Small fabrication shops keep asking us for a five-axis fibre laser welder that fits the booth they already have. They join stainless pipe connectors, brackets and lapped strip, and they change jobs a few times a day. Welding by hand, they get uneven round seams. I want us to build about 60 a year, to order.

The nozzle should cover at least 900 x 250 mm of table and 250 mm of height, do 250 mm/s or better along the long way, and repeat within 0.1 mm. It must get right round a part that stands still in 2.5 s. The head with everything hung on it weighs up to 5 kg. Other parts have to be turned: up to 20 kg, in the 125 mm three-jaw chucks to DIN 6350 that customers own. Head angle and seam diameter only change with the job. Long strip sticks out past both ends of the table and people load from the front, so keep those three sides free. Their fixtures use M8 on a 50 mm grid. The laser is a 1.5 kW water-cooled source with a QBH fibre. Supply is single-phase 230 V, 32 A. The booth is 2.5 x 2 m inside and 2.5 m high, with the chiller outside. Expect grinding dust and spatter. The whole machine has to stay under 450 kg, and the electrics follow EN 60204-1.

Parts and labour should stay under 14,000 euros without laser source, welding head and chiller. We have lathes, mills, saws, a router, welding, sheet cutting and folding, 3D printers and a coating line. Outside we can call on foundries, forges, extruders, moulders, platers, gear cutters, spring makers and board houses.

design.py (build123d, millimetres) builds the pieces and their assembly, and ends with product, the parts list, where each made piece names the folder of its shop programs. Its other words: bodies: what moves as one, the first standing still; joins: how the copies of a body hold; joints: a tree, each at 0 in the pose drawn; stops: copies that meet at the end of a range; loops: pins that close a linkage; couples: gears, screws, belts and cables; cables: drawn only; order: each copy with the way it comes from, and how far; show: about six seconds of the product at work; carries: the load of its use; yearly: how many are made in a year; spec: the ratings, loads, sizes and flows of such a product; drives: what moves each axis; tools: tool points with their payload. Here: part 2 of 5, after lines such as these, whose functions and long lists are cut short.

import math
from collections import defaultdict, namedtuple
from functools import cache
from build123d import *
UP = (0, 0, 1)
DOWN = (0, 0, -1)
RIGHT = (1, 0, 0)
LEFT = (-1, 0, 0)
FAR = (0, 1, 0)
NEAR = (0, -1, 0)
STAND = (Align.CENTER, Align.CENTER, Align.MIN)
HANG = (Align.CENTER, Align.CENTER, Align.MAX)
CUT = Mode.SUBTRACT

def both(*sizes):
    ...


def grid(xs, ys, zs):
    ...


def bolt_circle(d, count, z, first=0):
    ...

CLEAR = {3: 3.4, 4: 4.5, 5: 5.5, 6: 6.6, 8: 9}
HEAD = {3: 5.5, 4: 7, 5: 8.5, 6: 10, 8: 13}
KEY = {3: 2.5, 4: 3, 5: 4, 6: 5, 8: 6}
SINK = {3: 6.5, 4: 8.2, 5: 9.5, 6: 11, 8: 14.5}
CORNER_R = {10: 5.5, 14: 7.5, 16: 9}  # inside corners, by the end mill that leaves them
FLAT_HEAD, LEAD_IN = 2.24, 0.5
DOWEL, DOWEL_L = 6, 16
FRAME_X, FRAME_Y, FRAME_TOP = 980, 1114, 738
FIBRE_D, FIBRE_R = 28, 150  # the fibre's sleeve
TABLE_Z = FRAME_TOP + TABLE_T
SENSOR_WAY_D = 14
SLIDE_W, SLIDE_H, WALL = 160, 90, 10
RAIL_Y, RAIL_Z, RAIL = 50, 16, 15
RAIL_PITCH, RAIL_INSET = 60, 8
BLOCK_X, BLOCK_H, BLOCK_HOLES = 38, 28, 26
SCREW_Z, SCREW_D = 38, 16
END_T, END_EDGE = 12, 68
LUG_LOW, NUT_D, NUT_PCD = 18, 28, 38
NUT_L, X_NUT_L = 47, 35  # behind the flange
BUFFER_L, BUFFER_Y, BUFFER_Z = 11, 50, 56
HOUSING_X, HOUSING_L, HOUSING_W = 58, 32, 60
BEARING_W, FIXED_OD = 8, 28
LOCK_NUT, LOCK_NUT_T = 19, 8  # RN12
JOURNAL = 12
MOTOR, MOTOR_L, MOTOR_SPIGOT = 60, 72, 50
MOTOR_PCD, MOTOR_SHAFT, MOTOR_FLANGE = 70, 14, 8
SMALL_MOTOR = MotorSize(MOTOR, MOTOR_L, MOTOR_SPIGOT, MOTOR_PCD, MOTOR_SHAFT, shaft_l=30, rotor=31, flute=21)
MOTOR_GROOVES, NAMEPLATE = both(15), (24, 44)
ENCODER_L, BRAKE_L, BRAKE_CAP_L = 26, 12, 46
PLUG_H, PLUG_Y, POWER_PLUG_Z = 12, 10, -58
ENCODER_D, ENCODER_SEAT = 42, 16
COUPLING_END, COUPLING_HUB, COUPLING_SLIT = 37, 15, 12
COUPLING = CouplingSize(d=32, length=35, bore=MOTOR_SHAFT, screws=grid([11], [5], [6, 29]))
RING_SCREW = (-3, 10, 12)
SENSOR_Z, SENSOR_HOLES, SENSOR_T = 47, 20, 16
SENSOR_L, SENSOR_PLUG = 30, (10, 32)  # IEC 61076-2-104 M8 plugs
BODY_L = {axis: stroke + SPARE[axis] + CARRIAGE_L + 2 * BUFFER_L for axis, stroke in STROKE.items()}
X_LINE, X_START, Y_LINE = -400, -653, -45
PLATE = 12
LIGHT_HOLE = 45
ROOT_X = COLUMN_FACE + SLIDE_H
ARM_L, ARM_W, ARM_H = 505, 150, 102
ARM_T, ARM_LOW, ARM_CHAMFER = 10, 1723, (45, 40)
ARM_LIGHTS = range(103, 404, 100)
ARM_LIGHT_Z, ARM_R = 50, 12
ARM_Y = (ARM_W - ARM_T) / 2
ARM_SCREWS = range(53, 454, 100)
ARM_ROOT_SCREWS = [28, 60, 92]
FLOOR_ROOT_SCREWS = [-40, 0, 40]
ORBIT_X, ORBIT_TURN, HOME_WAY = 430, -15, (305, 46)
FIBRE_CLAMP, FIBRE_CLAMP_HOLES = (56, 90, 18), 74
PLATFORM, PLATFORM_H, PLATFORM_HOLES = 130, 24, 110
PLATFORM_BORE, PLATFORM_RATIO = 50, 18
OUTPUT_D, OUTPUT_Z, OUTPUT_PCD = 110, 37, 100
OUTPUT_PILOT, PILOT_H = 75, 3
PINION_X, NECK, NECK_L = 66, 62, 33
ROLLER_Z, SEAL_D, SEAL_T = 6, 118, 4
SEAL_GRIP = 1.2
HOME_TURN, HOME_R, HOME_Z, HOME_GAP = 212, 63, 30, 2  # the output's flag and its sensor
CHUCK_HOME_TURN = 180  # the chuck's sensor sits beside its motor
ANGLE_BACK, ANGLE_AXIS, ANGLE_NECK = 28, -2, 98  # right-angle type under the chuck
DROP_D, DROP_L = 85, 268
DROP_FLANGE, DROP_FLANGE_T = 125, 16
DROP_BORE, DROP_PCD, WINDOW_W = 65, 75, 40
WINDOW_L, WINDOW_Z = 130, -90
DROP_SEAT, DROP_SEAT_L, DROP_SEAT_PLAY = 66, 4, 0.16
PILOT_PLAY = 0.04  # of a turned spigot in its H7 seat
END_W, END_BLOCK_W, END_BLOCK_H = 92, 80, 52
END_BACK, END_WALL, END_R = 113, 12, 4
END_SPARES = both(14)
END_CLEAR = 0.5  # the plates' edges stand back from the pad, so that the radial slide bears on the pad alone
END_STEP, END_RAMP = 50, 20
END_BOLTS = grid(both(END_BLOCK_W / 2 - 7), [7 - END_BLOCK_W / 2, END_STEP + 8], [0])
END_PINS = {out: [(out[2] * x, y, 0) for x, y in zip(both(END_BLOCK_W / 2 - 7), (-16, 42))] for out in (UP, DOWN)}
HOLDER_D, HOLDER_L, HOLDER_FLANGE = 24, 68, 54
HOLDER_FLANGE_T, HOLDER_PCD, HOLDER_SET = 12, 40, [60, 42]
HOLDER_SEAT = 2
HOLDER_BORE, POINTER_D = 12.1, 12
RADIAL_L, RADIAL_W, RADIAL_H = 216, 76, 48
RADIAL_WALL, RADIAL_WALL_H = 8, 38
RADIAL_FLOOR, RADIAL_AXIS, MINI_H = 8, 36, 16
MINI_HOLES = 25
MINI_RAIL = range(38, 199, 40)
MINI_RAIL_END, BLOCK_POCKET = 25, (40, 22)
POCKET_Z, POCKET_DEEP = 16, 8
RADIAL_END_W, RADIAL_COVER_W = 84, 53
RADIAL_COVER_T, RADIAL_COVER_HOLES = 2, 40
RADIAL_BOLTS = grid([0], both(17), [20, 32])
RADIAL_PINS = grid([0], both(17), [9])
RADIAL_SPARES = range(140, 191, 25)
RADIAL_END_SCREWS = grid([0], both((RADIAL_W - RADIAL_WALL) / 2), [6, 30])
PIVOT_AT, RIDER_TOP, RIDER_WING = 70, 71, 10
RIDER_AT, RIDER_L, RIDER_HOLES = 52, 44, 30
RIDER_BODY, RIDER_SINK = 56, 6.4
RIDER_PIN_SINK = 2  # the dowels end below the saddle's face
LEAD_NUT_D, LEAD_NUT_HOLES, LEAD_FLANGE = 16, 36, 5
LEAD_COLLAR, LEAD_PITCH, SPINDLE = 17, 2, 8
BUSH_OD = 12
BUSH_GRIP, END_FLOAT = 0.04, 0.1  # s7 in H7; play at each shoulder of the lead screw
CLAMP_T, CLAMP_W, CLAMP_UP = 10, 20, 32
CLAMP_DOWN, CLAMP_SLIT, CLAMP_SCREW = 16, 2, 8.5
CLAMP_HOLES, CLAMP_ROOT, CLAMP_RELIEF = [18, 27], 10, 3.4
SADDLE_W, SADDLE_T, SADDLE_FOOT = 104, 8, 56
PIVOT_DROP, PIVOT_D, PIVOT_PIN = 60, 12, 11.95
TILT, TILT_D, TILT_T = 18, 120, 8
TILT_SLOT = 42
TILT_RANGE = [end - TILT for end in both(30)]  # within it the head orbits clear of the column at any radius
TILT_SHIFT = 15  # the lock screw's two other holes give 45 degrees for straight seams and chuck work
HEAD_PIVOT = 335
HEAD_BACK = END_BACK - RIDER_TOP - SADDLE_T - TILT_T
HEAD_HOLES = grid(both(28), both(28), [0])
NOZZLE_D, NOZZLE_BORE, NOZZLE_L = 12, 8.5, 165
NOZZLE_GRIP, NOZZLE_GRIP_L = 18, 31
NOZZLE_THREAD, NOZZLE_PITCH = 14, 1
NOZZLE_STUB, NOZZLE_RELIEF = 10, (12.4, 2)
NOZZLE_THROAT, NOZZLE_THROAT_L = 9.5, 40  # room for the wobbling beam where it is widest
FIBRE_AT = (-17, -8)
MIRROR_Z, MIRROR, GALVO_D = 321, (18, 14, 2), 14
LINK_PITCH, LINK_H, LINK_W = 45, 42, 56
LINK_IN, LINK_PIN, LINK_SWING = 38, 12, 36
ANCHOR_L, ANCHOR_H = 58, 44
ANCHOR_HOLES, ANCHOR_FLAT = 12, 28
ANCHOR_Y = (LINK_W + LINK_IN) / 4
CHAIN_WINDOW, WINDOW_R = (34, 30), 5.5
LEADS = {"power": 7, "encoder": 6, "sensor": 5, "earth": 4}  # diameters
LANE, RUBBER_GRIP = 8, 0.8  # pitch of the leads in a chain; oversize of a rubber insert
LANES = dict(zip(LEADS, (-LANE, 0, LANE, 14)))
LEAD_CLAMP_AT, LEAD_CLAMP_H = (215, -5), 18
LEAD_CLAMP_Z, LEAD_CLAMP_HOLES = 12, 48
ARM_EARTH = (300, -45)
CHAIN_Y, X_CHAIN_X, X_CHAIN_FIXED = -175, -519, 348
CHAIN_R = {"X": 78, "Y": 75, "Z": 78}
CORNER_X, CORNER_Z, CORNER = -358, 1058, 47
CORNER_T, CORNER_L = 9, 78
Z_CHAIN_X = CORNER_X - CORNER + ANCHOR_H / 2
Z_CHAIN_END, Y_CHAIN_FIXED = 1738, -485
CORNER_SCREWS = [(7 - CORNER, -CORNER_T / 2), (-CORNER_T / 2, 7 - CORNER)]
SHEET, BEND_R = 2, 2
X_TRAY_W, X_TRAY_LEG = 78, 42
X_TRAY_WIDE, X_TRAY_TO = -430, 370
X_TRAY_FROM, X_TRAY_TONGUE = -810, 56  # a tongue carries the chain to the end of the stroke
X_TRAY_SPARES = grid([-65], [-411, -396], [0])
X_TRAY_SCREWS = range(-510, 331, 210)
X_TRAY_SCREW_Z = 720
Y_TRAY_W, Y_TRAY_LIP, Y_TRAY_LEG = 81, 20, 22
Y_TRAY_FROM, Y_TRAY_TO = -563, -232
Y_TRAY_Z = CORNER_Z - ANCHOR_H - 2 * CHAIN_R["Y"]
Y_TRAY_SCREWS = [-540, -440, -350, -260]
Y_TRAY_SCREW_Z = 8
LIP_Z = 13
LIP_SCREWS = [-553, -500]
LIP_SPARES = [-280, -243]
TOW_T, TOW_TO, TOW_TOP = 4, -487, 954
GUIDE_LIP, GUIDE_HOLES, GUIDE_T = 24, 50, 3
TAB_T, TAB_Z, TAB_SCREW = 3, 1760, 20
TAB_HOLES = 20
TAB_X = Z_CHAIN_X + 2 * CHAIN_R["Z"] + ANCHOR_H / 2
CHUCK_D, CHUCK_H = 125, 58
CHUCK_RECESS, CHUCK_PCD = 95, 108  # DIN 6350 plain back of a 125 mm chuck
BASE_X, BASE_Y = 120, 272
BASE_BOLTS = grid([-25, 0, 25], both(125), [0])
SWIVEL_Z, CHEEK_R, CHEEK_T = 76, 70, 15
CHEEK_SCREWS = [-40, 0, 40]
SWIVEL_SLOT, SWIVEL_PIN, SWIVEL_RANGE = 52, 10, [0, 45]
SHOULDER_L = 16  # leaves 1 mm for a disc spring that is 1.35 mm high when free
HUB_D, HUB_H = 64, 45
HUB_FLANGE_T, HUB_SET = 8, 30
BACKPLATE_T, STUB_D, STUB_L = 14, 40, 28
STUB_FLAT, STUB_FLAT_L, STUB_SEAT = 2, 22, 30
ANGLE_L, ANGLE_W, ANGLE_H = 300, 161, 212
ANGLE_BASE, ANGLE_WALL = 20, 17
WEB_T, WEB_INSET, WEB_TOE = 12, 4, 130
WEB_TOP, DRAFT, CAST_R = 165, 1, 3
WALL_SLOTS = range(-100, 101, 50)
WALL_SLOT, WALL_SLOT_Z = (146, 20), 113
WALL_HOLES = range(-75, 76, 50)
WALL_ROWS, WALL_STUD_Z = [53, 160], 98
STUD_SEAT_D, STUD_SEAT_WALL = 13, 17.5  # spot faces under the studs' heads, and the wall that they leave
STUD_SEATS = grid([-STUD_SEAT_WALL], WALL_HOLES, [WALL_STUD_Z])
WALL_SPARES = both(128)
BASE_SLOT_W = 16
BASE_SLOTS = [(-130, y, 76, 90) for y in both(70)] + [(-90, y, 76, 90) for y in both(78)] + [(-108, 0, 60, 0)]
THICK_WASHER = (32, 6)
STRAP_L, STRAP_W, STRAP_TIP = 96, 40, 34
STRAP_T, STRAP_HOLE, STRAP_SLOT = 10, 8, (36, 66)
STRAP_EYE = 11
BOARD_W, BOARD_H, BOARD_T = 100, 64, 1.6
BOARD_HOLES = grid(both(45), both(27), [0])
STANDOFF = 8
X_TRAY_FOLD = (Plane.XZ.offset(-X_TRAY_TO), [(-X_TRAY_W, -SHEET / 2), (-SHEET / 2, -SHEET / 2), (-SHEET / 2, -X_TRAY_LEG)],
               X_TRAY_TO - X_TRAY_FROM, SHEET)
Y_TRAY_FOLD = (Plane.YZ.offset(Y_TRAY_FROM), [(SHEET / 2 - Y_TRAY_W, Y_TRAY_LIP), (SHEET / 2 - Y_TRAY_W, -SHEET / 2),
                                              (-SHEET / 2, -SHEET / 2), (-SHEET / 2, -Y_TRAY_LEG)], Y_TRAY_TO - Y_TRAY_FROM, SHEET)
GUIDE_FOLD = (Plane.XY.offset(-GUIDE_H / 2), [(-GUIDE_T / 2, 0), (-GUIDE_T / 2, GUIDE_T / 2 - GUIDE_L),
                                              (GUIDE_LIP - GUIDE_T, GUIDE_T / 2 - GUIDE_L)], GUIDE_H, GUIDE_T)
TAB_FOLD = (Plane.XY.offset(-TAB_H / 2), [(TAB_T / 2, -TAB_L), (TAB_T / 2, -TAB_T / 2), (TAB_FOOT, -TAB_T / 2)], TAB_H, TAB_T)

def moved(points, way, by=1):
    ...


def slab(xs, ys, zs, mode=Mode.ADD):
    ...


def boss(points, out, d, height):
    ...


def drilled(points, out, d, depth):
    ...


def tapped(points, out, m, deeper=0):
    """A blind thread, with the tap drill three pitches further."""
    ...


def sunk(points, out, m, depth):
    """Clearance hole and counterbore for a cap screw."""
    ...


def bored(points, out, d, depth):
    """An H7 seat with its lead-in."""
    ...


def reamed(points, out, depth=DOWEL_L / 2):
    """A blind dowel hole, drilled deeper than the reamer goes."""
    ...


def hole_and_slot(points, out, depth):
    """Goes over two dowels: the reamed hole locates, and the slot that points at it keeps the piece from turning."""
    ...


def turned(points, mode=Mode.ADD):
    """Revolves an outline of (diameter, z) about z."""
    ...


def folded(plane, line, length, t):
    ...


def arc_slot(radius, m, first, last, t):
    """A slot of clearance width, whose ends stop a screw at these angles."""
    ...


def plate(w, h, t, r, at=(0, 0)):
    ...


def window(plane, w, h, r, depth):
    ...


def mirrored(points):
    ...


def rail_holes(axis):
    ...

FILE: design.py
def make_arm_side():
    with BuildPart() as side:
        with BuildSketch(Plane.XZ):
            Polygon((0, PLATE), (ARM_L, PLATE), (ARM_L, ARM_H - ARM_CHAMFER[1]), (ARM_L - ARM_CHAMFER[0], ARM_H), (0, ARM_H), align=None)
            with Locations(*[(x, ARM_LIGHT_Z) for x in ARM_LIGHTS]):
                Circle(LIGHT_HOLE / 2, mode=CUT)
        extrude(amount=ARM_T / 2, both=True)
        fillet(side.edges().filter_by(Axis.Y).filter_by_position(Axis.X, ARM_L - ARM_CHAMFER[0], ARM_L).filter_by_position(Axis.Z,
                ARM_H / 2, ARM_H), ARM_R)
        tapped(grid([0], [0], ARM_ROOT_SCREWS), LEFT, 5, deeper=4)
        tapped(grid(ARM_SCREWS, [0], [PLATE]), DOWN, 4, deeper=2)
        drilled(grid([TAB_X + TAB_SCREW - ROOT_X - PLATE], [-ARM_T / 2], [TAB_Z - ARM_LOW + z for z in both(TAB_HOLES / 2)]),
                NEAR, 4, ARM_T)
    return side.part


def platform_bolts(z):
    return grid(both(PLATFORM_HOLES / 2), both(PLATFORM_HOLES / 2), [z])


def fibre_clamp_screws(z):
    return grid([0], both(FIBRE_CLAMP_HOLES / 2), [z])


def make_arm_floor():
    with BuildPart() as floor:
        slab((0, ARM_L), both(ARM_W / 2), (0, PLATE))
        window(Plane((ORBIT_X - PINION_X, 0, PLATE)), NECK + 2, NECK + 2, CORNER_R[14], PLATE)
        drilled([(ORBIT_X, 0, 0)], DOWN, PLATFORM_BORE, PLATE)
        drilled([(*HOME_WAY, 0)], DOWN, SENSOR_WAY_D, PLATE)
        drilled(moved(lead_clamp_screws(0), (*LEAD_CLAMP_AT, 0)) + moved(fibre_clamp_screws(0), RIGHT, ORBIT_X), DOWN, 4, PLATE)
        drilled([(*ARM_EARTH, 0)], DOWN, 5, PLATE)
        drilled(moved(platform_bolts(0), RIGHT, ORBIT_X), DOWN, 6, PLATE)
        sunk(grid(ARM_SCREWS, both(ARM_Y), [0]), DOWN, 4, PLATE)
        tapped(grid([0], FLOOR_ROOT_SCREWS, [PLATE / 2]), LEFT, 5, deeper=4)
    return floor.part


def output_pilot(z, way):
    """The outline of a spigot for a platform's output, from its root to its tip."""
    d = OUTPUT_PILOT - PILOT_PLAY
    return [(d, z), (d, z + way * (PILOT_H - LEAD_IN)), (d - 2 * LEAD_IN, z + way * PILOT_H)]


def drop_tube_outline():
    return [(DROP_D, -DROP_L), (DROP_D, -DROP_FLANGE_T), (DROP_FLANGE, -DROP_FLANGE_T), (DROP_FLANGE, 0), *output_pilot(0, 1)]


def drop_pin(z):
    return bolt_circle(DROP_PCD, 1, z, 135)


def make_drop_tube():
    with BuildPart() as tube:
        turned([(DROP_BORE, -DROP_L), *drop_tube_outline(), (DROP_BORE, PILOT_H)])
        bored([(0, 0, -DROP_L)], DOWN, DROP_SEAT, DROP_SEAT_L)
        with BuildSketch(Plane.XZ):
            with Locations((0, WINDOW_Z)):
                SlotOverall(WINDOW_L, WINDOW_W, rotation=90)
        extrude(amount=-DROP_D / 2, mode=CUT)
        drilled(bolt_circle(OUTPUT_PCD, 6, 0), UP, CLEAR[5], DROP_FLANGE_T)
        tapped(bolt_circle(DROP_PCD, 4, -DROP_L), DOWN, 5)
        drilled(drop_pin(-DROP_L), DOWN, DOWEL, DOWEL_L / 2)
    return tube.part


def end_block_plate():
    plate(END_W - 2 * END_CLEAR, END_BACK + END_W / 2, PLATE, END_R, at=(0, (END_BACK - END_W / 2) / 2))


def make_upper_plate():
    with BuildPart() as upper:
        end_block_plate()
        sunk(bolt_circle(DROP_PCD, 4, 0), DOWN, 5, PLATE)
        boss([(0, 0, PLATE)], UP, DROP_SEAT - DROP_SEAT_PLAY, PILOT_H)
        drilled(drop_pin(0), DOWN, DOWEL, PLATE)
        hole_and_slot(END_PINS[UP], DOWN, PLATE)
        drilled(END_BOLTS, DOWN, 6, PLATE)
        tapped(grid(END_SPARES, [-END_W / 2], [PLATE / 2]), NEAR, 4, deeper=-1)
    return upper.part


def make_lower_plate():
    with BuildPart() as lower:
        end_block_plate()
        sunk(END_BOLTS, DOWN, 6, PLATE)
        hole_and_slot(END_PINS[DOWN], DOWN, PLATE)
        bored([(0, 0, 0)], DOWN, HOLDER_FLANGE, HOLDER_SEAT)
        drilled(bolt_circle(HOLDER_PCD, 4, 0, 45), DOWN, 4, PLATE)
        drilled([(0, 0, 0)], DOWN, POINTER_D + 1, PLATE)
    return lower.part


def radial_bolts(x, holes=RADIAL_BOLTS):
    return [(x, END_BACK - z, y) for _, y, z in holes]


def make_end_block():
    half = END_BLOCK_W / 2
    with BuildPart() as block:
        slab(both(half), (-half, END_BACK), both(END_BLOCK_H / 2))
        fillet(block.edges().filter_by(Axis.Z).group_by(Axis.Y)[0], END_R)
        with BuildSketch():  # the pad that the radial slide is screwed to
            Polygon((-half, END_STEP - END_RAMP), (-half, END_BACK), (-END_W / 2, END_BACK), (-END_W / 2, END_STEP), align=None)
        extrude(amount=END_BLOCK_H / 2, both=True)
        window(Plane((0, (END_BACK - half) / 2, END_BLOCK_H / 2)), END_BLOCK_W - 2 * END_WALL - 4, END_BACK + half - END_WALL,
               CORNER_R[16], END_BLOCK_H)
        drilled(moved(END_BOLTS, UP, END_BLOCK_H / 2), UP, CLEAR[6], END_BLOCK_H)
        for out in (UP, DOWN):
            reamed(moved(END_PINS[out], out, END_BLOCK_H / 2), out)
        pins = radial_bolts(-END_W / 2, RADIAL_PINS)
        hole_and_slot(pins, LEFT, DOWEL_L / 2)
        reamed(pins[:1], LEFT)
        drilled(radial_bolts(-END_W / 2), LEFT, CLEAR[5], END_W / 2)
        drilled(radial_bolts(half), RIGHT, SINK[5], half)  # the screws and their driver pass here
        drilled([(0, END_BACK, 0)], FAR, SENSOR_WAY_D, END_WALL)  # for the pilot laser's lead
    return block.part


def make_pointer_holder():
    with BuildPart() as holder:
        Cylinder((HOLDER_FLANGE - PILOT_PLAY) / 2, HOLDER_FLANGE_T, align=STAND)
        Cylinder(HOLDER_D / 2, HOLDER_L, align=STAND)
        drilled([(0, 0, HOLDER_L)], UP, HOLDER_BORE, HOLDER_L)
        drilled(bolt_circle(HOLDER_PCD, 4, 0), DOWN, CLEAR[4], HOLDER_FLANGE_T)
        drilled(grid([0], [HOLDER_D / 2], HOLDER_SET), FAR, 4, HOLDER_D / 2)
    return holder.part


# ======== Radial hand slide and tilt clamp


def make_radial_body():
    inner = RADIAL_W - 2 * RADIAL_WALL
    with BuildPart() as body:
        slab((0, RADIAL_L), both(RADIAL_W / 2), (0, RADIAL_WALL_H))
        window(Plane((END_T + RADIAL_L, 0, RADIAL_WALL_H)), 2 * RADIAL_L, inner, CORNER_R[16], RADIAL_WALL_H - RADIAL_FLOOR)
        slab((0, END_T), both(RADIAL_W / 2), (0, RADIAL_H))
        bored([(0, 0, RADIAL_AXIS)], LEFT, BUSH_OD, END_T)
        tapped(RADIAL_BOLTS, LEFT, 5)
        reamed(RADIAL_PINS, LEFT)
        tapped(grid(RADIAL_SPARES, [(RADIAL_WALL - RADIAL_W) / 2], [RADIAL_WALL_H]), UP, 3)
        tapped(moved(RADIAL_END_SCREWS, RIGHT, RADIAL_L), RIGHT, 4, deeper=2)
        tapped(grid([END_T / 2], both(RADIAL_COVER_HOLES / 2), [RADIAL_H]), UP, 3)
        drilled(grid(MINI_RAIL, [0], [RADIAL_FLOOR]), UP, 3, RADIAL_FLOOR)
    return body.part


def make_radial_end():
    with BuildPart() as end:
        slab((0, END_T), both(RADIAL_END_W / 2), (0, RADIAL_H))
        window(Plane((0, 0, POCKET_Z), FAR, LEFT), *BLOCK_POCKET, CORNER_R[10], POCKET_DEEP)
        bored([(END_T, 0, RADIAL_AXIS)], RIGHT, BUSH_OD, END_T)
        sunk(moved(RADIAL_END_SCREWS, RIGHT, END_T), RIGHT, 4, END_T)
        drilled(grid([END_T], [-y for y in CLAMP_HOLES], [RADIAL_AXIS]), RIGHT, 4, END_T)
        tapped(grid([END_T / 2], both(RADIAL_COVER_HOLES / 2), [RADIAL_H]), UP, 3)
    return end.part


def radial_cover_screws(z):
    return grid([END_T / 2, RADIAL_L + END_T / 2], both(RADIAL_COVER_HOLES / 2), [z])


def make_radial_cover():
    with BuildPart() as cover:
        plate(RADIAL_L + END_T, RADIAL_COVER_W, RADIAL_COVER_T, 2, at=((RADIAL_L + END_T) / 2, 0))
        drilled(radial_cover_screws(0), DOWN, CLEAR[3], RADIAL_COVER_T)
    return cover.part


def rider_screws(z):
    return grid(both(RIDER_HOLES / 2), both((RADIAL_W - RIDER_WING) / 2), [z])


def rider_pins(z):
    return grid([0], both((RADIAL_W - RIDER_WING) / 2), [z])


def make_radial_carriage():
    along, low, top = both(RIDER_L / 2), RADIAL_FLOOR + MINI_H, RADIAL_H - 1
    with BuildPart() as rider:
        slab(along, both(RADIAL_W / 2), (RADIAL_WALL_H + 1, RIDER_TOP))
        slab(along, both(RADIAL_W / 2 - RIDER_WING), (top, RIDER_TOP), CUT)
        slab(along, both(RIDER_BODY / 2), (low, top))
        bored([(-RIDER_L / 2, 0, RADIAL_AXIS)], LEFT, LEAD_NUT_D, RIDER_L)
        tapped(grid([-RIDER_L / 2], both(LEAD_NUT_HOLES / 2), [RADIAL_AXIS]), LEFT, 4)
        for d, depth in ((CLEAR[3], top - low), (SINK[3], RIDER_SINK)):
            drilled(grid(both(MINI_HOLES / 2), both(MINI_HOLES / 2), [top]), UP, d, depth)
        tapped(rider_screws(RIDER_TOP), UP, 5)
        reamed(rider_pins(RIDER_TOP), UP, DOWEL_L / 2 + RIDER_PIN_SINK)
    return rider.part


def make_spindle_clamp():
    """A slit collar on the lead screw's journal; the lever draws the slit shut."""
    with BuildPart() as clamp:
        slab((-CLAMP_UP, CLAMP_DOWN), both(CLAMP_W / 2), (0, CLAMP_T))
        drilled([(0, 0, CLAMP_T)], UP, SPINDLE, CLAMP_T)
        drilled([(-CLAMP_ROOT, 0, CLAMP_T)], UP, CLAMP_RELIEF, CLAMP_T)
        slab((-CLAMP_ROOT, CLAMP_DOWN), both(CLAMP_SLIT / 2), (0, CLAMP_T), CUT)
        drilled(grid([-x for x in CLAMP_HOLES], [0], [CLAMP_T]), UP, CLEAR[4], CLAMP_T)
        drilled([(CLAMP_SCREW, CLAMP_W / 2, CLAMP_T / 2)], FAR, CLEAR[5], CLAMP_W / 2)
        drilled([(CLAMP_SCREW, -CLAMP_W / 2, CLAMP_T / 2)], NEAR, 5, CLAMP_W / 2)
    return clamp.part


def saddle_screws(holes=rider_screws):
    return moved(holes(SADDLE_T), (RIDER_AT - PIVOT_AT, -PIVOT_DROP, 0))


def make_saddle():
    """The origin is the tilt pivot; y points down."""
    with BuildPart() as saddle:
        slab(both(SADDLE_W / 2), (-PIVOT_DROP - RADIAL_W / 2 - 1, SADDLE_FOOT), (0, SADDLE_T))
        fillet(saddle.edges().filter_by(Axis.Z).group_by(Axis.Y)[-1], SADDLE_W / 2 - 4)
        bored([(0, 0, SADDLE_T)], UP, PIVOT_D, SADDLE_T)
        arc_slot(TILT_SLOT, 6, 90 + TILT + TILT_RANGE[0], 90 + TILT + TILT_RANGE[1], SADDLE_T)
        sunk(saddle_screws(), UP, 5, SADDLE_T)
        hole_and_slot(saddle_screws(rider_pins), UP, SADDLE_T)
    return saddle.part


def make_tilt_disc():
    with BuildPart() as disc:
        Cylinder(TILT_D / 2, TILT_T, align=STAND)
        Cylinder(PIVOT_PIN / 2, SADDLE_T - LEAD_IN, align=HANG)
        chamfer(disc.edges().sort_by(Axis.Z)[0], LEAD_IN)
        drilled([(0, 0, TILT_T)], UP, 6, TILT_T + SADDLE_T)
        with PolarLocations(TILT_SLOT, 3, 90 - TILT_SHIFT, 3 * TILT_SHIFT):
            drilled([(0, 0, TILT_T)], UP, 6, TILT_T)
        sunk(HEAD_HOLES, DOWN, 5, TILT_T)
    return disc.part


def nozzle_outline():
    relief, width = NOZZLE_RELIEF
    grip, top = NOZZLE_L - NOZZLE_GRIP_L, NOZZLE_L + NOZZLE_STUB
    return [(NOZZLE_D - 1, 0), (NOZZLE_D, 0.5), (NOZZLE_D, grip - 3), (NOZZLE_GRIP, grip), (NOZZLE_GRIP, NOZZLE_L),
            (relief, NOZZLE_L), (relief, NOZZLE_L + width), (NOZZLE_THREAD, NOZZLE_L + width), (NOZZLE_THREAD, top - 0.8),
            (NOZZLE_THREAD - 1.6, top)]


def make_nozzle_tube():
    with BuildPart() as nozzle:
        turned([(NOZZLE_BORE, 0), *nozzle_outline(), (NOZZLE_BORE, NOZZLE_L + NOZZLE_STUB)])
        drilled([(0, 0, NOZZLE_L + NOZZLE_STUB)], UP, NOZZLE_THROAT, NOZZLE_THROAT_L)
    return nozzle.part

# ======== Chain trays and brackets


def make_x_tray():
    with BuildPart() as tray:
        folded(*X_TRAY_FOLD)
        slab((-X_TRAY_W, -X_TRAY_TONGUE), (X_TRAY_FROM, X_TRAY_WIDE), (-SHEET, 0), CUT)
        drilled(X_TRAY_SPARES, UP, CLEAR[4], SHEET)
        drilled(grid([0], X_TRAY_SCREWS, [X_TRAY_SCREW_Z - TABLE_Z]), RIGHT, CLEAR[5], SHEET)
        drilled(grid([X_CHAIN_X + FRAME_X / 2 + x for x in both(ANCHOR_HOLES)], [X_CHAIN_FIXED - ANCHOR_FLAT], [0]), UP, CLEAR[4], SHEET)
    return tray.part


def make_y_tray():
    with BuildPart() as tray:
        folded(*Y_TRAY_FOLD)
        drilled(grid(Y_TRAY_SCREWS, [0], [TABLE_Z + SLIDE_H + Y_TRAY_SCREW_Z - Y_TRAY_Z]), FAR, CLEAR[4], SHEET)
        drilled(grid(LIP_SCREWS + LIP_SPARES, [-Y_TRAY_W], [LIP_Z]), NEAR, CLEAR[4], SHEET)
        drilled(grid([Y_CHAIN_FIXED + ANCHOR_FLAT], [CHAIN_Y - Y_LINE + SLIDE_W / 2 + y for y in both(ANCHOR_HOLES)], [0]), UP,
                CLEAR[4], SHEET)
    return tray.part


def make_tow_plate():
    """Draws the X chain along; the origin is the middle of the chain's end."""
    height = TABLE_Z + ANCHOR_H / 2 + 2 * CHAIN_R["X"]
    with BuildPart() as tow:
        plate(TOW_TO - Y_TRAY_FROM, TOW_TOP - Y_TRAY_Z, TOW_T, 3,
              at=((TOW_TO + Y_TRAY_FROM) / 2 - X_CHAIN_X, (TOW_TOP + Y_TRAY_Z) / 2 - height))
        window(Plane.XY.offset(TOW_T), *CHAIN_WINDOW, WINDOW_R, TOW_T)
        drilled(grid(both(ANCHOR_Y), both(ANCHOR_HOLES / 2), [0]), DOWN, CLEAR[4], TOW_T)
        drilled(grid([x - X_CHAIN_X for x in LIP_SCREWS], [Y_TRAY_Z + LIP_Z - height], [0]), DOWN, 4, TOW_T)
    return tow.part


def make_corner_bracket():
    """The origin is its outer corner, on the column's side."""
    middle, upright = CHAIN_Y - Y_LINE + SLIDE_W / 2, Z_CHAIN_X - CORNER_X
    with BuildPart() as bracket:
        slab((-CORNER, 0), (-CORNER_L, 0), (-CORNER_T, 0))
        slab((-CORNER_T, 0), (-CORNER_L, 0), (-CORNER, 0))
        for face in (Plane((upright, middle, 0), FAR, UP), Plane((0, middle, -ANCHOR_H / 2 - 3), FAR, RIGHT)):
            window(face, *CHAIN_WINDOW, WINDOW_R, CORNER_T)
        across = [middle + y for y in both(ANCHOR_Y)]
        drilled(grid([upright + x for x in both(ANCHOR_HOLES / 2)], across, [0]), UP, CLEAR[4], CORNER_T)
        drilled(grid([0], across, [z - ANCHOR_H / 2 for z in both(ANCHOR_HOLES / 2)]), RIGHT, CLEAR[4], CORNER_T)
        tapped([(x, 0, z) for x, z in CORNER_SCREWS], FAR, 4, deeper=1)
    return bracket.part


def make_chain_guide():
    with BuildPart() as guide:
        folded(*GUIDE_FOLD)
        drilled(grid([0], [-PLATE / 2], both(GUIDE_HOLES / 2)), RIGHT, CLEAR[4], GUIDE_T)
    return guide.part


def make_arm_bracket():
    with BuildPart() as bracket:
        folded(*TAB_FOLD)
        drilled(grid([TAB_SCREW], [0], both(TAB_HOLES / 2)), FAR, CLEAR[4], TAB_T)
        drilled(grid([0], [CHAIN_Y - Y_LINE + ARM_W / 2 + y for y in both(ANCHOR_HOLES)], [Z_CHAIN_END + ANCHOR_FLAT - TAB_Z]), LEFT,
                CLEAR[4], TAB_T)
    return bracket.part


# ======== Chuck unit and angle plate


def cheek_screws():
    return grid(CHEEK_SCREWS, both((PLATFORM + CHEEK_T) / 2), [0])


def make_swivel_base():
    with BuildPart() as base:
        plate(BASE_X, BASE_Y, PLATE, 3)
        drilled(BASE_BOLTS, DOWN, CLEAR[8], PLATE)
        sunk(cheek_screws(), DOWN, 6, PLATE)
    return base.part


def make_swivel_cheek():
    with BuildPart() as cheek:
        with BuildSketch():
            with BuildLine():
                CenterArc((0, 0), CHEEK_R, 0, 180)
                Polyline((-CHEEK_R, 0), (-BASE_X / 2, -SWIVEL_Z), (BASE_X / 2, -SWIVEL_Z), (CHEEK_R, 0))
            make_face()
        extrude(amount=CHEEK_T)
        drilled([(0, 0, CHEEK_T)], UP, SWIVEL_PIN, CHEEK_T)
        arc_slot(SWIVEL_SLOT, 8, *SWIVEL_RANGE, CHEEK_T)
        tapped(grid(CHEEK_SCREWS, [-SWIVEL_Z], [CHEEK_T / 2]), NEAR, 6)
    return cheek.part


def hub_outline():
    return [*reversed(output_pilot(0, -1)), (OUTPUT_D + 2, 0), (OUTPUT_D + 2, HUB_FLANGE_T), (HUB_D, HUB_FLANGE_T), (HUB_D, HUB_H)]


def make_chuck_hub():
    with BuildPart() as hub:
        turned([(0, -PILOT_H), *hub_outline(), (0, HUB_H)])
        bored([(0, 0, HUB_H)], UP, STUB_D, STUB_SEAT)
        drilled([(0, 0, HUB_H)], UP, 8, HUB_H + PILOT_H)  # for the draw bolt
        drilled(bolt_circle(OUTPUT_PCD, 6, 0), DOWN, CLEAR[5], HUB_FLANGE_T)
        drilled([(0, HUB_D / 2, HUB_SET)], FAR, 8, HUB_D / 2)
    return hub.part


def backplate_outline():
    stub, spigot, top = STUB_D - PILOT_PLAY, CHUCK_RECESS - PILOT_PLAY, BACKPLATE_T + PILOT_H
    return [(stub - 2 * LEAD_IN, -STUB_L), (stub, LEAD_IN - STUB_L), (stub, 0), (CHUCK_D, 0), (CHUCK_D, BACKPLATE_T), (spigot, BACKPLATE_T),
            (spigot, top - LEAD_IN), (spigot - 2 * LEAD_IN, top)]


def make_chuck_backplate():
    with BuildPart() as back:
        turned([(CLEAR[8], -STUB_L), *backplate_outline(), (CLEAR[8], BACKPLATE_T + PILOT_H)])
        slab(both(STUB_D / 2), (STUB_D / 2 - STUB_FLAT, STUB_D), (-STUB_L, STUB_FLAT_L - STUB_L), CUT)  # flat for the set screw
        sunk(bolt_circle(CHUCK_PCD, 3, 0, 30), DOWN, 8, BACKPLATE_T)
    return back.part


def angle_web(side):
    """One of the two cast webs, drafted on both faces."""
    with BuildPart(mode=Mode.PRIVATE) as web:
        with BuildSketch(Plane.XY.offset(ANGLE_BASE)):
            with Locations((-WEB_TOE / 2, side * (ANGLE_L / 2 - WEB_INSET - WEB_T / 2))):
                Rectangle(2 * WEB_TOE, WEB_T)
        extrude(amount=WEB_TOP, taper=DRAFT)
        with BuildSketch(Plane.XZ):
            Polygon((-WEB_TOE, ANGLE_BASE), (-ANGLE_WALL, ANGLE_BASE), (-ANGLE_WALL, WEB_TOP), align=None)
        extrude(amount=ANGLE_L, both=True, mode=Mode.INTERSECT)
    return web.part


def angle_webs(casting):
    add([angle_web(-1), angle_web(1)])
    flanks = casting.faces().filter_by(lambda face: abs(face.normal_at().Y) > 0.99 and abs(face.center().Y) < ANGLE_L / 2 - 1)
    fillet([edge for flank in flanks for edge in flank.edges().sort_by(SortBy.LENGTH)[:-1]], CAST_R)


def angle_section(stock=0):
    """The L of the casting, with machining stock on its outer faces."""
    lean = math.tan(math.radians(DRAFT))
    with BuildSketch(Plane.XZ, mode=Mode.PRIVATE) as section:
        corner = (-ANGLE_WALL - lean * (ANGLE_H - ANGLE_BASE), ANGLE_BASE)
        Polygon((stock, -stock), (stock, ANGLE_H + stock), (lean * stock - ANGLE_WALL, ANGLE_H + stock), corner,
                (-ANGLE_W - stock, ANGLE_BASE), (-ANGLE_W - stock, -stock), align=None)
        fillet(section.vertices().sort_by_distance(corner)[0], 2 * CAST_R)
    return section.sketch


def make_angle_plate():
    with BuildPart() as angle:
        extrude(angle_section(), ANGLE_L / 2, both=True)
        angle_webs(angle)
        with BuildSketch(Plane.YZ):
            with Locations(*[(y, WALL_SLOT_Z) for y in WALL_SLOTS]):
                SlotOverall(*WALL_SLOT, rotation=90)
        extrude(amount=-2 * ANGLE_WALL, mode=CUT)
        with BuildSketch():
            for x, y, length, turn in BASE_SLOTS:
                with Locations((x, y)):
                    SlotOverall(length, BASE_SLOT_W, rotation=turn)
        extrude(amount=ANGLE_BASE, mode=CUT)
        drilled(grid([0], WALL_HOLES, WALL_ROWS), RIGHT, 10, 2 * ANGLE_WALL)
        drilled(grid([0], WALL_HOLES, [WALL_STUD_Z]) + grid([0], WALL_SPARES, WALL_ROWS[1:]), RIGHT, 6, 2 * ANGLE_WALL)
        drilled(STUD_SEATS, RIGHT, STUD_SEAT_D, ANGLE_WALL)
        tapped([(-STRAP_HOLE, -ANGLE_L / 2, ANGLE_H - STRAP_W / 2 - 2)], NEAR, 6)
    return angle.part


def make_clamp_washer():
    with BuildPart() as washer:
        Cylinder(THICK_WASHER[0] / 2, THICK_WASHER[1], align=STAND)
        drilled([(0, 0, 0)], DOWN, CLEAR[8], THICK_WASHER[1])
    return washer.part


def make_stop_strap():
    """The origin is its fixing hole."""
    with BuildPart() as strap:
        with BuildSketch():
            with Locations((-STRAP_HOLE, STRAP_W / 2)):
                Polygon((0, 0), (0, -STRAP_W), (STRAP_L * 2 / 3, -STRAP_W), (STRAP_L, -STRAP_TIP), (STRAP_L, 0), align=None)
            with Locations((sum(STRAP_SLOT) / 2 - STRAP_HOLE, 0)):
                SlotCenterToCenter(STRAP_SLOT[1] - STRAP_SLOT[0], CLEAR[6], mode=CUT)
            with Locations((STRAP_SLOT[1] - STRAP_HOLE, 0)):
                Circle(STRAP_EYE / 2, mode=CUT)
            Circle(CLEAR[6] / 2, mode=CUT)
        extrude(amount=STRAP_T)
    return strap.part


def make_interface_board():
    with BuildPart() as board:
        Box(BOARD_W, BOARD_H, BOARD_T, align=STAND)
        drilled(BOARD_HOLES, DOWN, 3.2, BOARD_T)
    return board.part


# ======== Bought parts: fasteners


def hex_socket(z, af, depth):
    with BuildSketch(Plane.XY.offset(z), mode=Mode.PRIVATE) as socket:
        RegularPolygon(af / 2, 6, major_radius=False)
    extrude(socket.sketch, -depth, mode=CUT)


def hexagon(z, af, height):
    with BuildSketch(Plane.XY.offset(z), mode=Mode.PRIVATE) as flats:
        RegularPolygon(af / 2, 6, major_radius=False)
    extrude(flats.sketch, height)


def make_cap_screw(m, length):
    with BuildPart() as screw:
        Cylinder(HEAD[m] / 2, m, align=STAND)
        Cylinder(m / 2, length, align=HANG)
        hex_socket(m, KEY[m], 0.55 * m)
    return screw.part


def make_button_screw(m, length):
    with BuildPart() as screw:
        turned([(0, -length), (m, -length), (m, 0), (1.9 * m, 0), (1.9 * m, 0.08 * m), (1.7 * m, 0.24 * m), (0.8 * m, 0.55 * m),
                (0, 0.55 * m)])
        hex_socket(0.55 * m, 0.62 * m, 0.35 * m)
    return screw.part


def make_countersunk_screw(m, length):
    with BuildPart() as screw:
        turned([(0, -length), (m, -length), (m, (1 - FLAT_HEAD) * m / 2), (FLAT_HEAD * m, 0), (0, 0)])
        hex_socket(0, 0.62 * m, 0.4 * m)
    return screw.part


def make_set_screw(m, length):
    with BuildPart() as screw:
        Cylinder(m / 2, length, align=HANG)
        hex_socket(0, m / 2, m / 2)
    return screw.part


def make_nut(m, af, height):
    with BuildPart() as nut:
        hexagon(0, af, height)
        drilled([(0, 0, 0)], DOWN, m, height)
    return nut.part


def make_ring(bore, outside, height):
    """A washer, a bush or one ring of a ball bearing."""
    with BuildPart() as ring:
        turned([(bore, 0), (outside, 0), (outside, height), (bore, height)])
    return ring.part


def make_dowel():
    with BuildPart() as dowel:
        Cylinder(DOWEL / 2, DOWEL_L, align=STAND)
        chamfer(dowel.edges().filter_by(GeomType.CIRCLE), 0.6)
    return dowel.part


def make_shoulder_screw():
    with BuildPart() as screw:
        pin, tip = SWIVEL_PIN - PILOT_PLAY, -SHOULDER_L - 13
        turned([(0, tip), (8, tip), (8, -SHOULDER_L), (pin, -SHOULDER_L), (pin, 0), (16, 0), (16, 7), (0, 7)])
        hex_socket(7, 5, 4)
    return screw.part


def make_disc_spring():
    with BuildPart() as spring:  # EN 16983 B 20, drawn free
        turned([(20, 0), (20, 0.8), (10.2, 1.35), (10.2, 0.55)])
    return spring.part


def make_circlip():
    with BuildPart() as ring:
        with BuildSketch():
            with Locations((0, 0.4)):
                Circle(6.2)
            with Locations((0, -5.3)):
                Rectangle(8.4, 3.6)
            Circle(4.8, mode=CUT)
            Rectangle(2.4, 10, align=(Align.CENTER, Align.MAX), mode=CUT)
        extrude(amount=1)
    return ring.part


def make_standoff():
    with BuildPart() as standoff:
        hexagon(0, 5.5, STANDOFF)
        Cylinder(1.5, 6, align=HANG)
        drilled([(0, 0, STANDOFF)], UP, 3, 6)
    return standoff.part


# ======== Bought parts: guides and drives


def rail_bar(width, height, xs, play=0, mode=Mode.ADD):
    w, waist = width / 2 + play, width / 2 + play - height / 7.5
    with BuildSketch(Plane.YZ.offset(xs[0]), mode=Mode.PRIVATE) as section:
        Polygon(*mirrored([(w, 0), (w, 0.45 * height), (waist, 0.58 * height), (waist, 0.68 * height), (w, 0.8 * height),
                           (w, height + play)]), align=None)
    extrude(section.sketch, xs[1] - xs[0], dir=RIGHT, mode=mode)


def make_rail(axis):
    with BuildPart() as rail:
        rail_bar(RAIL, RAIL, (RAIL_INSET, BODY_L[axis] - RAIL_INSET))
        drilled(grid(rail_holes(axis), [0], [RAIL]), UP, 4.5, RAIL)
        drilled(grid(rail_holes(axis), [0], [RAIL]), UP, 7.5, 5.3)
    return rail.part


def make_guide_block():
    with BuildPart() as block:
        slab(both(19.7), both(17), (4.3, BLOCK_H))
        slab(both(30.7), both(16.5), (4.3, BLOCK_H - 1.2))  # end caps with wipers
        rail_bar(RAIL, RAIL, both(31), 0.1, CUT)
        drilled(grid(both(BLOCK_HOLES / 2), both(BLOCK_HOLES / 2), [BLOCK_H]), UP, 4, 5)
    return block.part


def make_radial_rail():
    with BuildPart() as rail:
        rail_bar(RAIL, 10, (MINI_RAIL[0] - MINI_RAIL_END, MINI_RAIL[-1] + MINI_RAIL_END))
        drilled(grid(MINI_RAIL, [0], [10]), UP, 3.5, 10)
        drilled(grid(MINI_RAIL, [0], [10]), UP, 6, 4.5)
    return rail.part


def make_radial_block():
    with BuildPart() as block:
        slab(both(21.7), both(16), (4, MINI_H))
        slab(both(29.4), both(15.5), (4, MINI_H - 0.6))
        rail_bar(RAIL, 10, both(30), 0.1, CUT)
        drilled(grid(both(MINI_HOLES / 2), both(MINI_HOLES / 2), [MINI_H]), UP, 3, 4)
    return block.part


def thread_length(axis):
    return BODY_L[axis] - HOUSING_X - 2 * BEARING_W


def make_ball_screw(axis):
    end = thread_length(axis)
    with BuildPart() as screw:
        turned([(0, -51), (9, -51), (10, -50.5), (10, -36), (JOURNAL, -36), (JOURNAL, 0), (SCREW_D - 1, 0), (SCREW_D, 0.5),
                (SCREW_D, end - 0.8), (SCREW_D - 1.6, end),
                (10, end), (10, end + 8), (9.6, end + 8), (9.6, end + 9.1), (10, end + 9.1), (10, end + 10.5), (9, end + 11),
                (0, end + 11)])
    return screw.part


def make_ball_nut(length=NUT_L):
    with BuildPart() as nut:
        Cylinder(24, 10, align=HANG)
        Box(48, 40, 10, align=HANG, mode=Mode.INTERSECT)
        Cylinder(NUT_D / 2 - 0.01, length, align=STAND)
        drilled([(0, 0, length)], UP, SCREW_D, length + 10)
        drilled(bolt_circle(NUT_PCD, 4, 0, 45) + bolt_circle(NUT_PCD, 2, 0), UP, 5.5, 10)
    return nut.part


def make_angular_inner():
    with BuildPart() as ring:  # with its balls
        turned([(JOURNAL, 0), (17.2, 0), (17.2, BEARING_W), (JOURNAL, BEARING_W)])
        with Locations((0, 0, BEARING_W / 2)), PolarLocations((JOURNAL + FIXED_OD) / 4, 10):
            Sphere(2.3)
    return ring.part


def make_angular_outer():
    with BuildPart() as ring:
        turned([(22.8, 0), (FIXED_OD, 0), (FIXED_OD, BEARING_W), (24.2, BEARING_W), (24.2, BEARING_W / 2), (22.8, BEARING_W / 2)])
        with Locations((0, 0, BEARING_W / 2)):
            Torus((JOURNAL + FIXED_OD) / 4, 2.34, mode=CUT)
    return ring.part


def make_lock_nut():
    with BuildPart() as nut:
        Cylinder(11, LOCK_NUT_T, align=STAND)
        Box(LOCK_NUT, LOCK_NUT, LOCK_NUT_T, align=STAND, mode=Mode.INTERSECT)
        drilled([(0, 0, 0)], DOWN, JOURNAL, LOCK_NUT_T)
        drilled([(0, LOCK_NUT / 2, LOCK_NUT_T / 2)], FAR, 3, LOCK_NUT / 2)
    return nut.part


def make_coupling(size=COUPLING):
    """Two slit clamping hubs with two disc packs between them."""
    d, length, bore, clamp_screws = size
    low, high = COUPLING_HUB, length - COUPLING_HUB
    with BuildPart() as coupling:
        turned([(bore, 0), (d, 0), (d, low), (d - 6, low), (d - 6, high), (d, high), (d, length), (10, length), (10, 18), (bore, 18)])
        for z in (0, length - COUPLING_SLIT):
            slab((0, d / 2), both(0.6), (z, z + COUPLING_SLIT), CUT)
        drilled(clamp_screws, NEAR, 7.4, 12)
        drilled(clamp_screws, FAR, 4.3, 5)
        drilled(clamp_screws, FAR, 4, d)
    return coupling.part


def make_buffer():
    with BuildPart() as buffer:
        turned([(0, -6), (4, -6), (4, 0), (15, 0), (13, BUFFER_L), (0, BUFFER_L)])
    return buffer.part


def make_limit_sensor():
    with BuildPart() as sensor:
        plate(SENSOR_L, 16, SENSOR_T, 2)
        for end in (LEFT, RIGHT):
            boss([(end[0] * SENSOR_L / 2, 0, SENSOR_T / 2)], end, *SENSOR_PLUG)
        drilled(grid(both(SENSOR_HOLES / 2), [0], [SENSOR_T]), UP, CLEAR[3], SENSOR_T)
        drilled(grid(both(SENSOR_HOLES / 2), [0], [SENSOR_T]), UP, SINK[3], SENSOR_T - 6)
    return sensor.part


def motor_case(z, length, motor=SMALL_MOTOR):
    """The square case, its corners fluted so that a straight key reaches the flange screws."""
    with BuildSketch(Plane.XY.offset(z), mode=Mode.PRIVATE) as section:
        Rectangle(motor.side, motor.side)
        with GridLocations(motor.side, motor.side, 2, 2):
            RectangleRounded(motor.flute, motor.flute, 5, mode=CUT)
    extrude(section.sketch, -length)


def motor_plug(y, z, motor):
    slab((motor.side / 2, motor.side / 2 + PLUG_H), (y - 8, y + 8), (z - 9, z + 9))


def make_servo_stator(motor=SMALL_MOTOR):
    with BuildPart() as stator:
        plate(motor.side, motor.side, -MOTOR_FLANGE, 4)
        motor_case(0, motor.length, motor)
        with PolarLocations(motor.side / 2, 4):
            for y in MOTOR_GROOVES:
                slab(both(1), (y - 1, y + 1), (-motor.length, -MOTOR_FLANGE), CUT)
        for side in (NEAR, FAR):
            window(Plane((0, side[1] * motor.side / 2, -(motor.length + MOTOR_FLANGE) / 2), RIGHT, side), *NAMEPLATE, 2, 0.4)
        Cylinder(motor.spigot / 2 - 0.01, 3, align=STAND)
        motor_plug(-PLUG_Y, POWER_PLUG_Z, motor)
        turned([(0, 3), (motor.shaft + 0.1, 3), (motor.shaft + 0.1, -11.9), (motor.rotor + 1, -11.9), (motor.rotor + 1, 9.9 - motor.length),
                (10.1, 9.9 - motor.length), (10.1, -motor.length), (0, -motor.length)], CUT)
        drilled(bolt_circle(motor.pcd, 4, 0, 45), UP, CLEAR[5], MOTOR_FLANGE)
    return stator.part


def make_servo_rotor(brake, motor=SMALL_MOTOR):
    tip, disc = motor.shaft_l, -motor.length - brake - 10
    with BuildPart() as rotor:  # shaft, magnets and the encoder's disc
        turned([(0, tip), (motor.shaft - 1, tip), (motor.shaft, tip - 0.5), (motor.shaft, -12), (motor.rotor, -12),
                (motor.rotor, 10 - motor.length), (10, 10 - motor.length), (10, disc), (34, disc), (34, disc - 2), (0, disc - 2)])
        if brake:
            boss([(0, 0, -MOTOR_L - 0.2)], DOWN, 44, 2.6)  # friction disc
    return rotor.part


def make_servo_brake():
    with BuildPart() as brake:  # coil, springs and armature in one ring
        motor_case(-MOTOR_L, BRAKE_L)
        drilled([(0, 0, -MOTOR_L)], UP, 45, 3)
        drilled([(0, 0, -MOTOR_L)], UP, 14, BRAKE_L)
    return brake.part


def make_servo_cap(start, length, motor=SMALL_MOTOR):
    """The black end of the motor, which holds the encoder's board."""
    with BuildPart() as cap:
        motor_case(-start, length, motor)
        chamfer(cap.edges().group_by(Axis.Z)[0], 1.5)
        motor_plug(PLUG_Y, PLUG_H - start - length, motor)
        drilled(grid(both(14), both(24), [-start - length]), DOWN, 6, 2)  # sunk screw heads
        drilled([(0, 0, -start)], UP, ENCODER_D, ENCODER_SEAT)
        drilled([(0, 0, -start)], UP, ENCODER_D - 4, length - 4)
    return cap.part


def make_encoder_board():
    with BuildPart() as board:
        Cylinder(ENCODER_D / 2, BOARD_T, align=STAND)
        slab((10, 17), both(4), (BOARD_T, 3.4))  # reading chip
        slab((-12, -2), both(5), (-1.5, 0))  # line driver
    return board.part


def pinion_outline(play):
    return [(0, 5 - play), (30 + play, 5 - play), (30 + play, 23 - play), (40 + play, 23 - play), (40 + play, 34 + play),
            (12 + play, 34 + play), (12 + play, 50 + play), (0, 50 + play)]


def platform_inside(motor_face):
    """The room of the ring gear round the fixed sleeve, and the input with its bearing seat."""
    turned([(68, 4), (122, 4), (122, 18), (OUTPUT_D + 1, 18), (OUTPUT_D + 1, PLATFORM_H), (0, PLATFORM_H), (0, 22), (68, 22), (68, 19),
            (60, 19), (60, ROLLER_Z), (68, ROLLER_Z)], CUT)
    drilled([(0, 0, PLATFORM_H)], UP, PLATFORM_BORE, PLATFORM_H + ANGLE_BACK)
    drilled([(0, 0, PLATFORM_H)], UP, SEAL_D, SEAL_T)
    with BuildPart(mode=Mode.PRIVATE) as room:
        turned(pinion_outline(0.1))
        Cylinder(MOTOR_SPIGOT / 2, 5, align=STAND)
        boss(bolt_circle(MOTOR_PCD, 4, 0, 45), UP, 5, 12)
        boss([RING_SCREW], LEFT, 7, NECK / 2)
    add(motor_face * room.part, mode=CUT)


def home_sensor(turn):
    """A block on the housing's edge, with a probe that looks at the output's flag."""
    with Locations(Rot(0, 0, turn)):
        slab((-PLATFORM / 2 - 14, -PLATFORM / 2), (-56, -36), (12, 36))
        with Locations(Rot(0, 0, HOME_TURN)):
            boss([(HOME_R + HOME_GAP, 0, HOME_Z)], RIGHT, 8, 20)


ORBIT_MOTOR = Plane((-PINION_X, 0, -NECK_L), LEFT, UP).location
CHUCK_MOTOR = Plane((ANGLE_NECK, 0, ANGLE_AXIS), FAR, LEFT).location


def make_orbit_housing():
    with BuildPart() as housing:
        plate(PLATFORM, PLATFORM, PLATFORM_H, 4)
        with BuildSketch(Plane.XY.offset(-NECK_L)):
            with Locations((-PINION_X, 0)):
                RectangleRounded(NECK, NECK, 7)
        extrude(amount=NECK_L + PLATFORM_H)
        platform_inside(ORBIT_MOTOR)
        drilled(platform_bolts(PLATFORM_H), UP, CLEAR[6], PLATFORM_H)
        home_sensor(0)
    return housing.part


def swivel_holes(side):
    return grid([0, SWIVEL_SLOT], [side[1] * PLATFORM / 2], [ANGLE_AXIS])


def make_chuck_housing():
    with BuildPart() as housing:
        slab(both(PLATFORM / 2), both(PLATFORM / 2), (-ANGLE_BACK, PLATFORM_H))
        slab((PLATFORM / 2, ANGLE_NECK), both(NECK / 2), [ANGLE_AXIS + z for z in both(NECK / 2)])
        platform_inside(CHUCK_MOTOR)
        home_sensor(CHUCK_HOME_TURN)
        for side in (NEAR, FAR):
            drilled(swivel_holes(side), side, 8, 16)
    return housing.part


def make_platform_output():
    with BuildPart() as output:  # the ring gear is drawn at its pitch circle
        turned([(82, 5), (119.5, 5), (119.5, 17), (OUTPUT_D, 17), (OUTPUT_D, OUTPUT_Z), (OUTPUT_PILOT, OUTPUT_Z),
                (OUTPUT_PILOT, OUTPUT_Z - 4), (PLATFORM_BORE, OUTPUT_Z - 4),
                (PLATFORM_BORE, 23), (82, 23), (82, 19), (90, 19), (90, ROLLER_Z), (82, ROLLER_Z)])
        drilled(bolt_circle(OUTPUT_PCD, 6, OUTPUT_Z), UP, 5, 12)
        with Locations(Location((0, 0, HOME_Z), HOME_TURN)):
            slab((OUTPUT_D / 2 - 1, HOME_R), both(4), both(4))  # home flag
    return output.part


def make_platform_seal():
    with BuildPart() as seal:  # the lip is drawn free, smaller than the flange it runs on
        turned([(OUTPUT_D + 2, 0), (SEAL_D, 0), (SEAL_D, SEAL_T), (OUTPUT_D + 2, SEAL_T), (OUTPUT_D - SEAL_GRIP, SEAL_T - 1),
                (OUTPUT_D - SEAL_GRIP, 1)])
    return seal.part


def make_platform_pinion():
    with BuildPart() as pinion:
        turned(pinion_outline(0))
        drilled([(0, 0, 5)], DOWN, MOTOR_SHAFT, 26)
        slab(both(0.6), (0, 15), (5, 20), CUT)  # slit of the locking ring
        drilled([RING_SCREW], RIGHT, 5.8, 12)
        drilled([RING_SCREW], LEFT, CLEAR[3], 3)
        drilled([RING_SCREW], LEFT, 3, 18)
    return pinion.part


def make_roller_inner():
    with BuildPart() as ring:  # the row of crossed rollers is the ridge on this ring
        turned([(60, 0), (73.7, 0), (73.7, 3), (74.2, 3), (81.2, 6.5), (74.2, 10), (73.7, 10), (73.7, 13), (60, 13)])
    return ring.part


def make_roller_outer():
    with BuildPart() as ring:
        turned([(74.4, 0), (90, 0), (90, 13), (74.4, 13), (74.4, 10), (81.4, 6.5), (74.4, 3)])
    return ring.part


def make_lead_screw():
    with BuildPart() as screw:
        turned([(0, 1), (SPINDLE - 0.03, 1), (SPINDLE - 0.03, END_T + END_FLOAT), (LEAD_NUT_D, END_T + END_FLOAT),
                (LEAD_NUT_D, LEAD_COLLAR), (12, LEAD_COLLAR), (12, RADIAL_L - END_FLOAT), (SPINDLE - 0.03, RADIAL_L - END_FLOAT),
                (SPINDLE - 0.03, RADIAL_L + 44), (0, RADIAL_L + 44)])
        slab((3.5, 5), both(4), (RADIAL_L + 26, RADIAL_L + 44), CUT)  # flat for the handwheel's set screw
    return screw.part


def make_lead_nut():
    with BuildPart() as nut:
        plate(46, 20, -LEAD_FLANGE, 4)
        Cylinder(LEAD_NUT_D / 2 - 0.02, 24, align=STAND)
        drilled([(0, 0, 24)], UP, 12, 29)
        drilled(grid(both(LEAD_NUT_HOLES / 2), [0], [0]), UP, CLEAR[4], LEAD_FLANGE)
    return nut.part


def make_handwheel():
    with BuildPart() as wheel:
        turned([(SPINDLE, 0), (20, 0), (20, 18), (46, 23), (46, 27), (20, 24), (0, 24), (0, 21), (SPINDLE, 21)])
        with Locations((0, 0, 26)):
            Torus(23, 6)
        boss([(23, 0, 28)], UP, 8, 6)
        boss([(23, 0, 33)], UP, 14, 38)
        drilled([(0, -10, 9)], NEAR, 4, 10)
    return wheel.part


def make_clamping_lever():
    with BuildPart() as lever:
        turned([(0, -CLAMP_W), (5, -CLAMP_W), (5, 0), (9, 0), (9, 6), (13, 6), (11, 17), (0, 17)])
        for x, z, w, h in ((0, 12, 4, 3.5), (20, 16, 3.5, 3), (55, 20, 4.5, 2.5)):
            with BuildSketch(Plane((x, 0, z), FAR, RIGHT)):
                Ellipse(w, h)
        loft()
    return lever.part


def make_star_knob():
    with BuildPart() as knob:
        with BuildSketch(Plane.XY.offset(6)) as star:
            Circle(12.5)
            with PolarLocations(14, 7):
                Circle(3.8, mode=CUT)
            fillet(star.vertices(), 1.5)
        extrude(amount=9)
        turned([(0, -25), (6, -25), (6, 0), (12, 0), (12, 6), (0, 6)])
    return knob.part


# ======== Bought parts: drag chain. x runs along it, z points into the bend


def chain_cheeks(pin, eye):
    """Halves the side plates round a pin and round an eye, so that neighbours lap."""
    lap, room = (LINK_W - LINK_IN) / 4 + 0.1, LINK_H + 2.6
    for side in (NEAR, FAR):
        if pin is not None:
            drilled([(pin, side[1] * LINK_W / 2, 0)], side, room, lap)
            boss([(pin, side[1] * (LINK_W / 2 - lap), 0)], side, LINK_PIN, 3)
        if eye is not None:
            inside, inward = [(eye, side[1] * LINK_IN / 2, 0)], (0, -side[1], 0)
            drilled(inside, inward, room, lap)
            drilled(inside, inward, LINK_PIN + 0.2, lap + 3)


def side_plates(xs):
    for y in (-LINK_W / 2, LINK_IN / 2):
        with BuildSketch(Plane.XZ.offset(y), mode=Mode.PRIVATE) as outline:
            with Locations((sum(xs) / 2, 0)):
                SlotCenterToCenter(abs(xs[1] - xs[0]), LINK_H)
        extrude(outline.sketch, (LINK_W - LINK_IN) / 2)


def make_chain_link():
    with BuildPart() as link:
        side_plates((0, LINK_PITCH))
        chain_cheeks(0, LINK_PITCH)
        for face in both(LINK_W / 2):  # moulded field and seam
            slab((25, 33), (face - 0.4, face + 0.4), both(9), CUT)
            drilled(grid([29], [face], both(4)), (0, face, 0), 4.5, 1.2)
            slab((LINK_PITCH - 0.3, LINK_PITCH + 0.3), (face - 0.3, face + 0.3), both(LINK_H), CUT)
        for side in (-1, 1):  # crossbars, with a latch recess at each end
            slab((11, 30), both(LINK_IN / 2), (side * (LINK_H / 2 - 4), side * LINK_H / 2))
            for y in both(14):
                slab((17, 24), (y - 1.5, y + 1.5), (side * (LINK_H / 2 - 2), side * LINK_H / 2), CUT)
    return link.part


def make_cable_clamp():
    with BuildPart() as clamp:
        slab(both(4), both((LINK_IN + RUBBER_GRIP) / 2), both(ANCHOR_H / 2 - 6))
        for kind, d in LEADS.items():
            drilled(grid([4], [LANES[kind]], [-LANE, 0, LANE]), RIGHT, d, 8)
    return clamp.part

def lead_clamp_screws(z):
    return grid([0], both(LEAD_CLAMP_HOLES / 2), [z])


def make_lead_clamp():
    with BuildPart() as clamp:
        plate(12, LEAD_CLAMP_HOLES + 12, LEAD_CLAMP_H, 2)
        for kind, d in LEADS.items():
            drilled([(6, -LANES[kind], LEAD_CLAMP_Z)], RIGHT, d, 12)
        sunk(lead_clamp_screws(LEAD_CLAMP_H), UP, 4, LEAD_CLAMP_H)
    return clamp.part


def make_fibre_clamp():
    with BuildPart() as clamp:  # the ring that grips the sleeve turns in the shell; they are drawn as one
        plate(*FIBRE_CLAMP, 16)
        boss([(0, 0, 0)], UP, FIBRE_D + 14, FIBRE_CLAMP[2] + 12)
        drilled([(0, 0, 0)], DOWN, FIBRE_D, FIBRE_CLAMP[2] + 12)
        sunk(fibre_clamp_screws(FIBRE_CLAMP[2]), UP, 4, FIBRE_CLAMP[2])
    return clamp.part


def anchor_holes(way):
    """Threads in a chain end: four in its end face, two in its outer face."""
    return grid([way * ANCHOR_L], both(ANCHOR_Y), both(ANCHOR_HOLES / 2)), grid([way * (ANCHOR_L - ANCHOR_FLAT)], both(ANCHOR_HOLES),
            [-ANCHOR_H / 2])


def make_chain_anchor(way):
    """The end link with an eye (way -1) or with pins (way 1); the origin is its hinge."""
    in_end, in_flat = anchor_holes(way)
    with BuildPart() as anchor:
        side_plates((0, way * 24))
        slab((way * 24, way * ANCHOR_L), both(LINK_W / 2), both(ANCHOR_H / 2))
        slab((way * 24, way * ANCHOR_L), both(LINK_IN / 2), both(ANCHOR_H / 2 - 6), CUT)
        chain_cheeks(*((0, None) if way > 0 else (None, 0)))
        for side in (-1, 1):
            slab((way * 27, way * (ANCHOR_L - 6)), (side * (LINK_IN / 2 + 2), side * LINK_W / 2), both(16), CUT)
        drilled(in_end, (way, 0, 0), 4, 6)
        drilled(in_flat, DOWN, 4, 6)
    return anchor.part


# ======== Bought parts: wobble welding head


# The beam falls from the collimator on the wobble mirror, crosses level to the fold mirror, and falls through the focus lens
CROSSING = Plane((*FIBRE_AT, MIRROR_Z), (-FIBRE_AT[0], -FIBRE_AT[1], 0), UP).location
CROSSING_L = math.hypot(*FIBRE_AT)


def head_screws():
    return [(x, HEAD_BACK, HEAD_PIVOT + z) for x, z, _ in HEAD_HOLES]
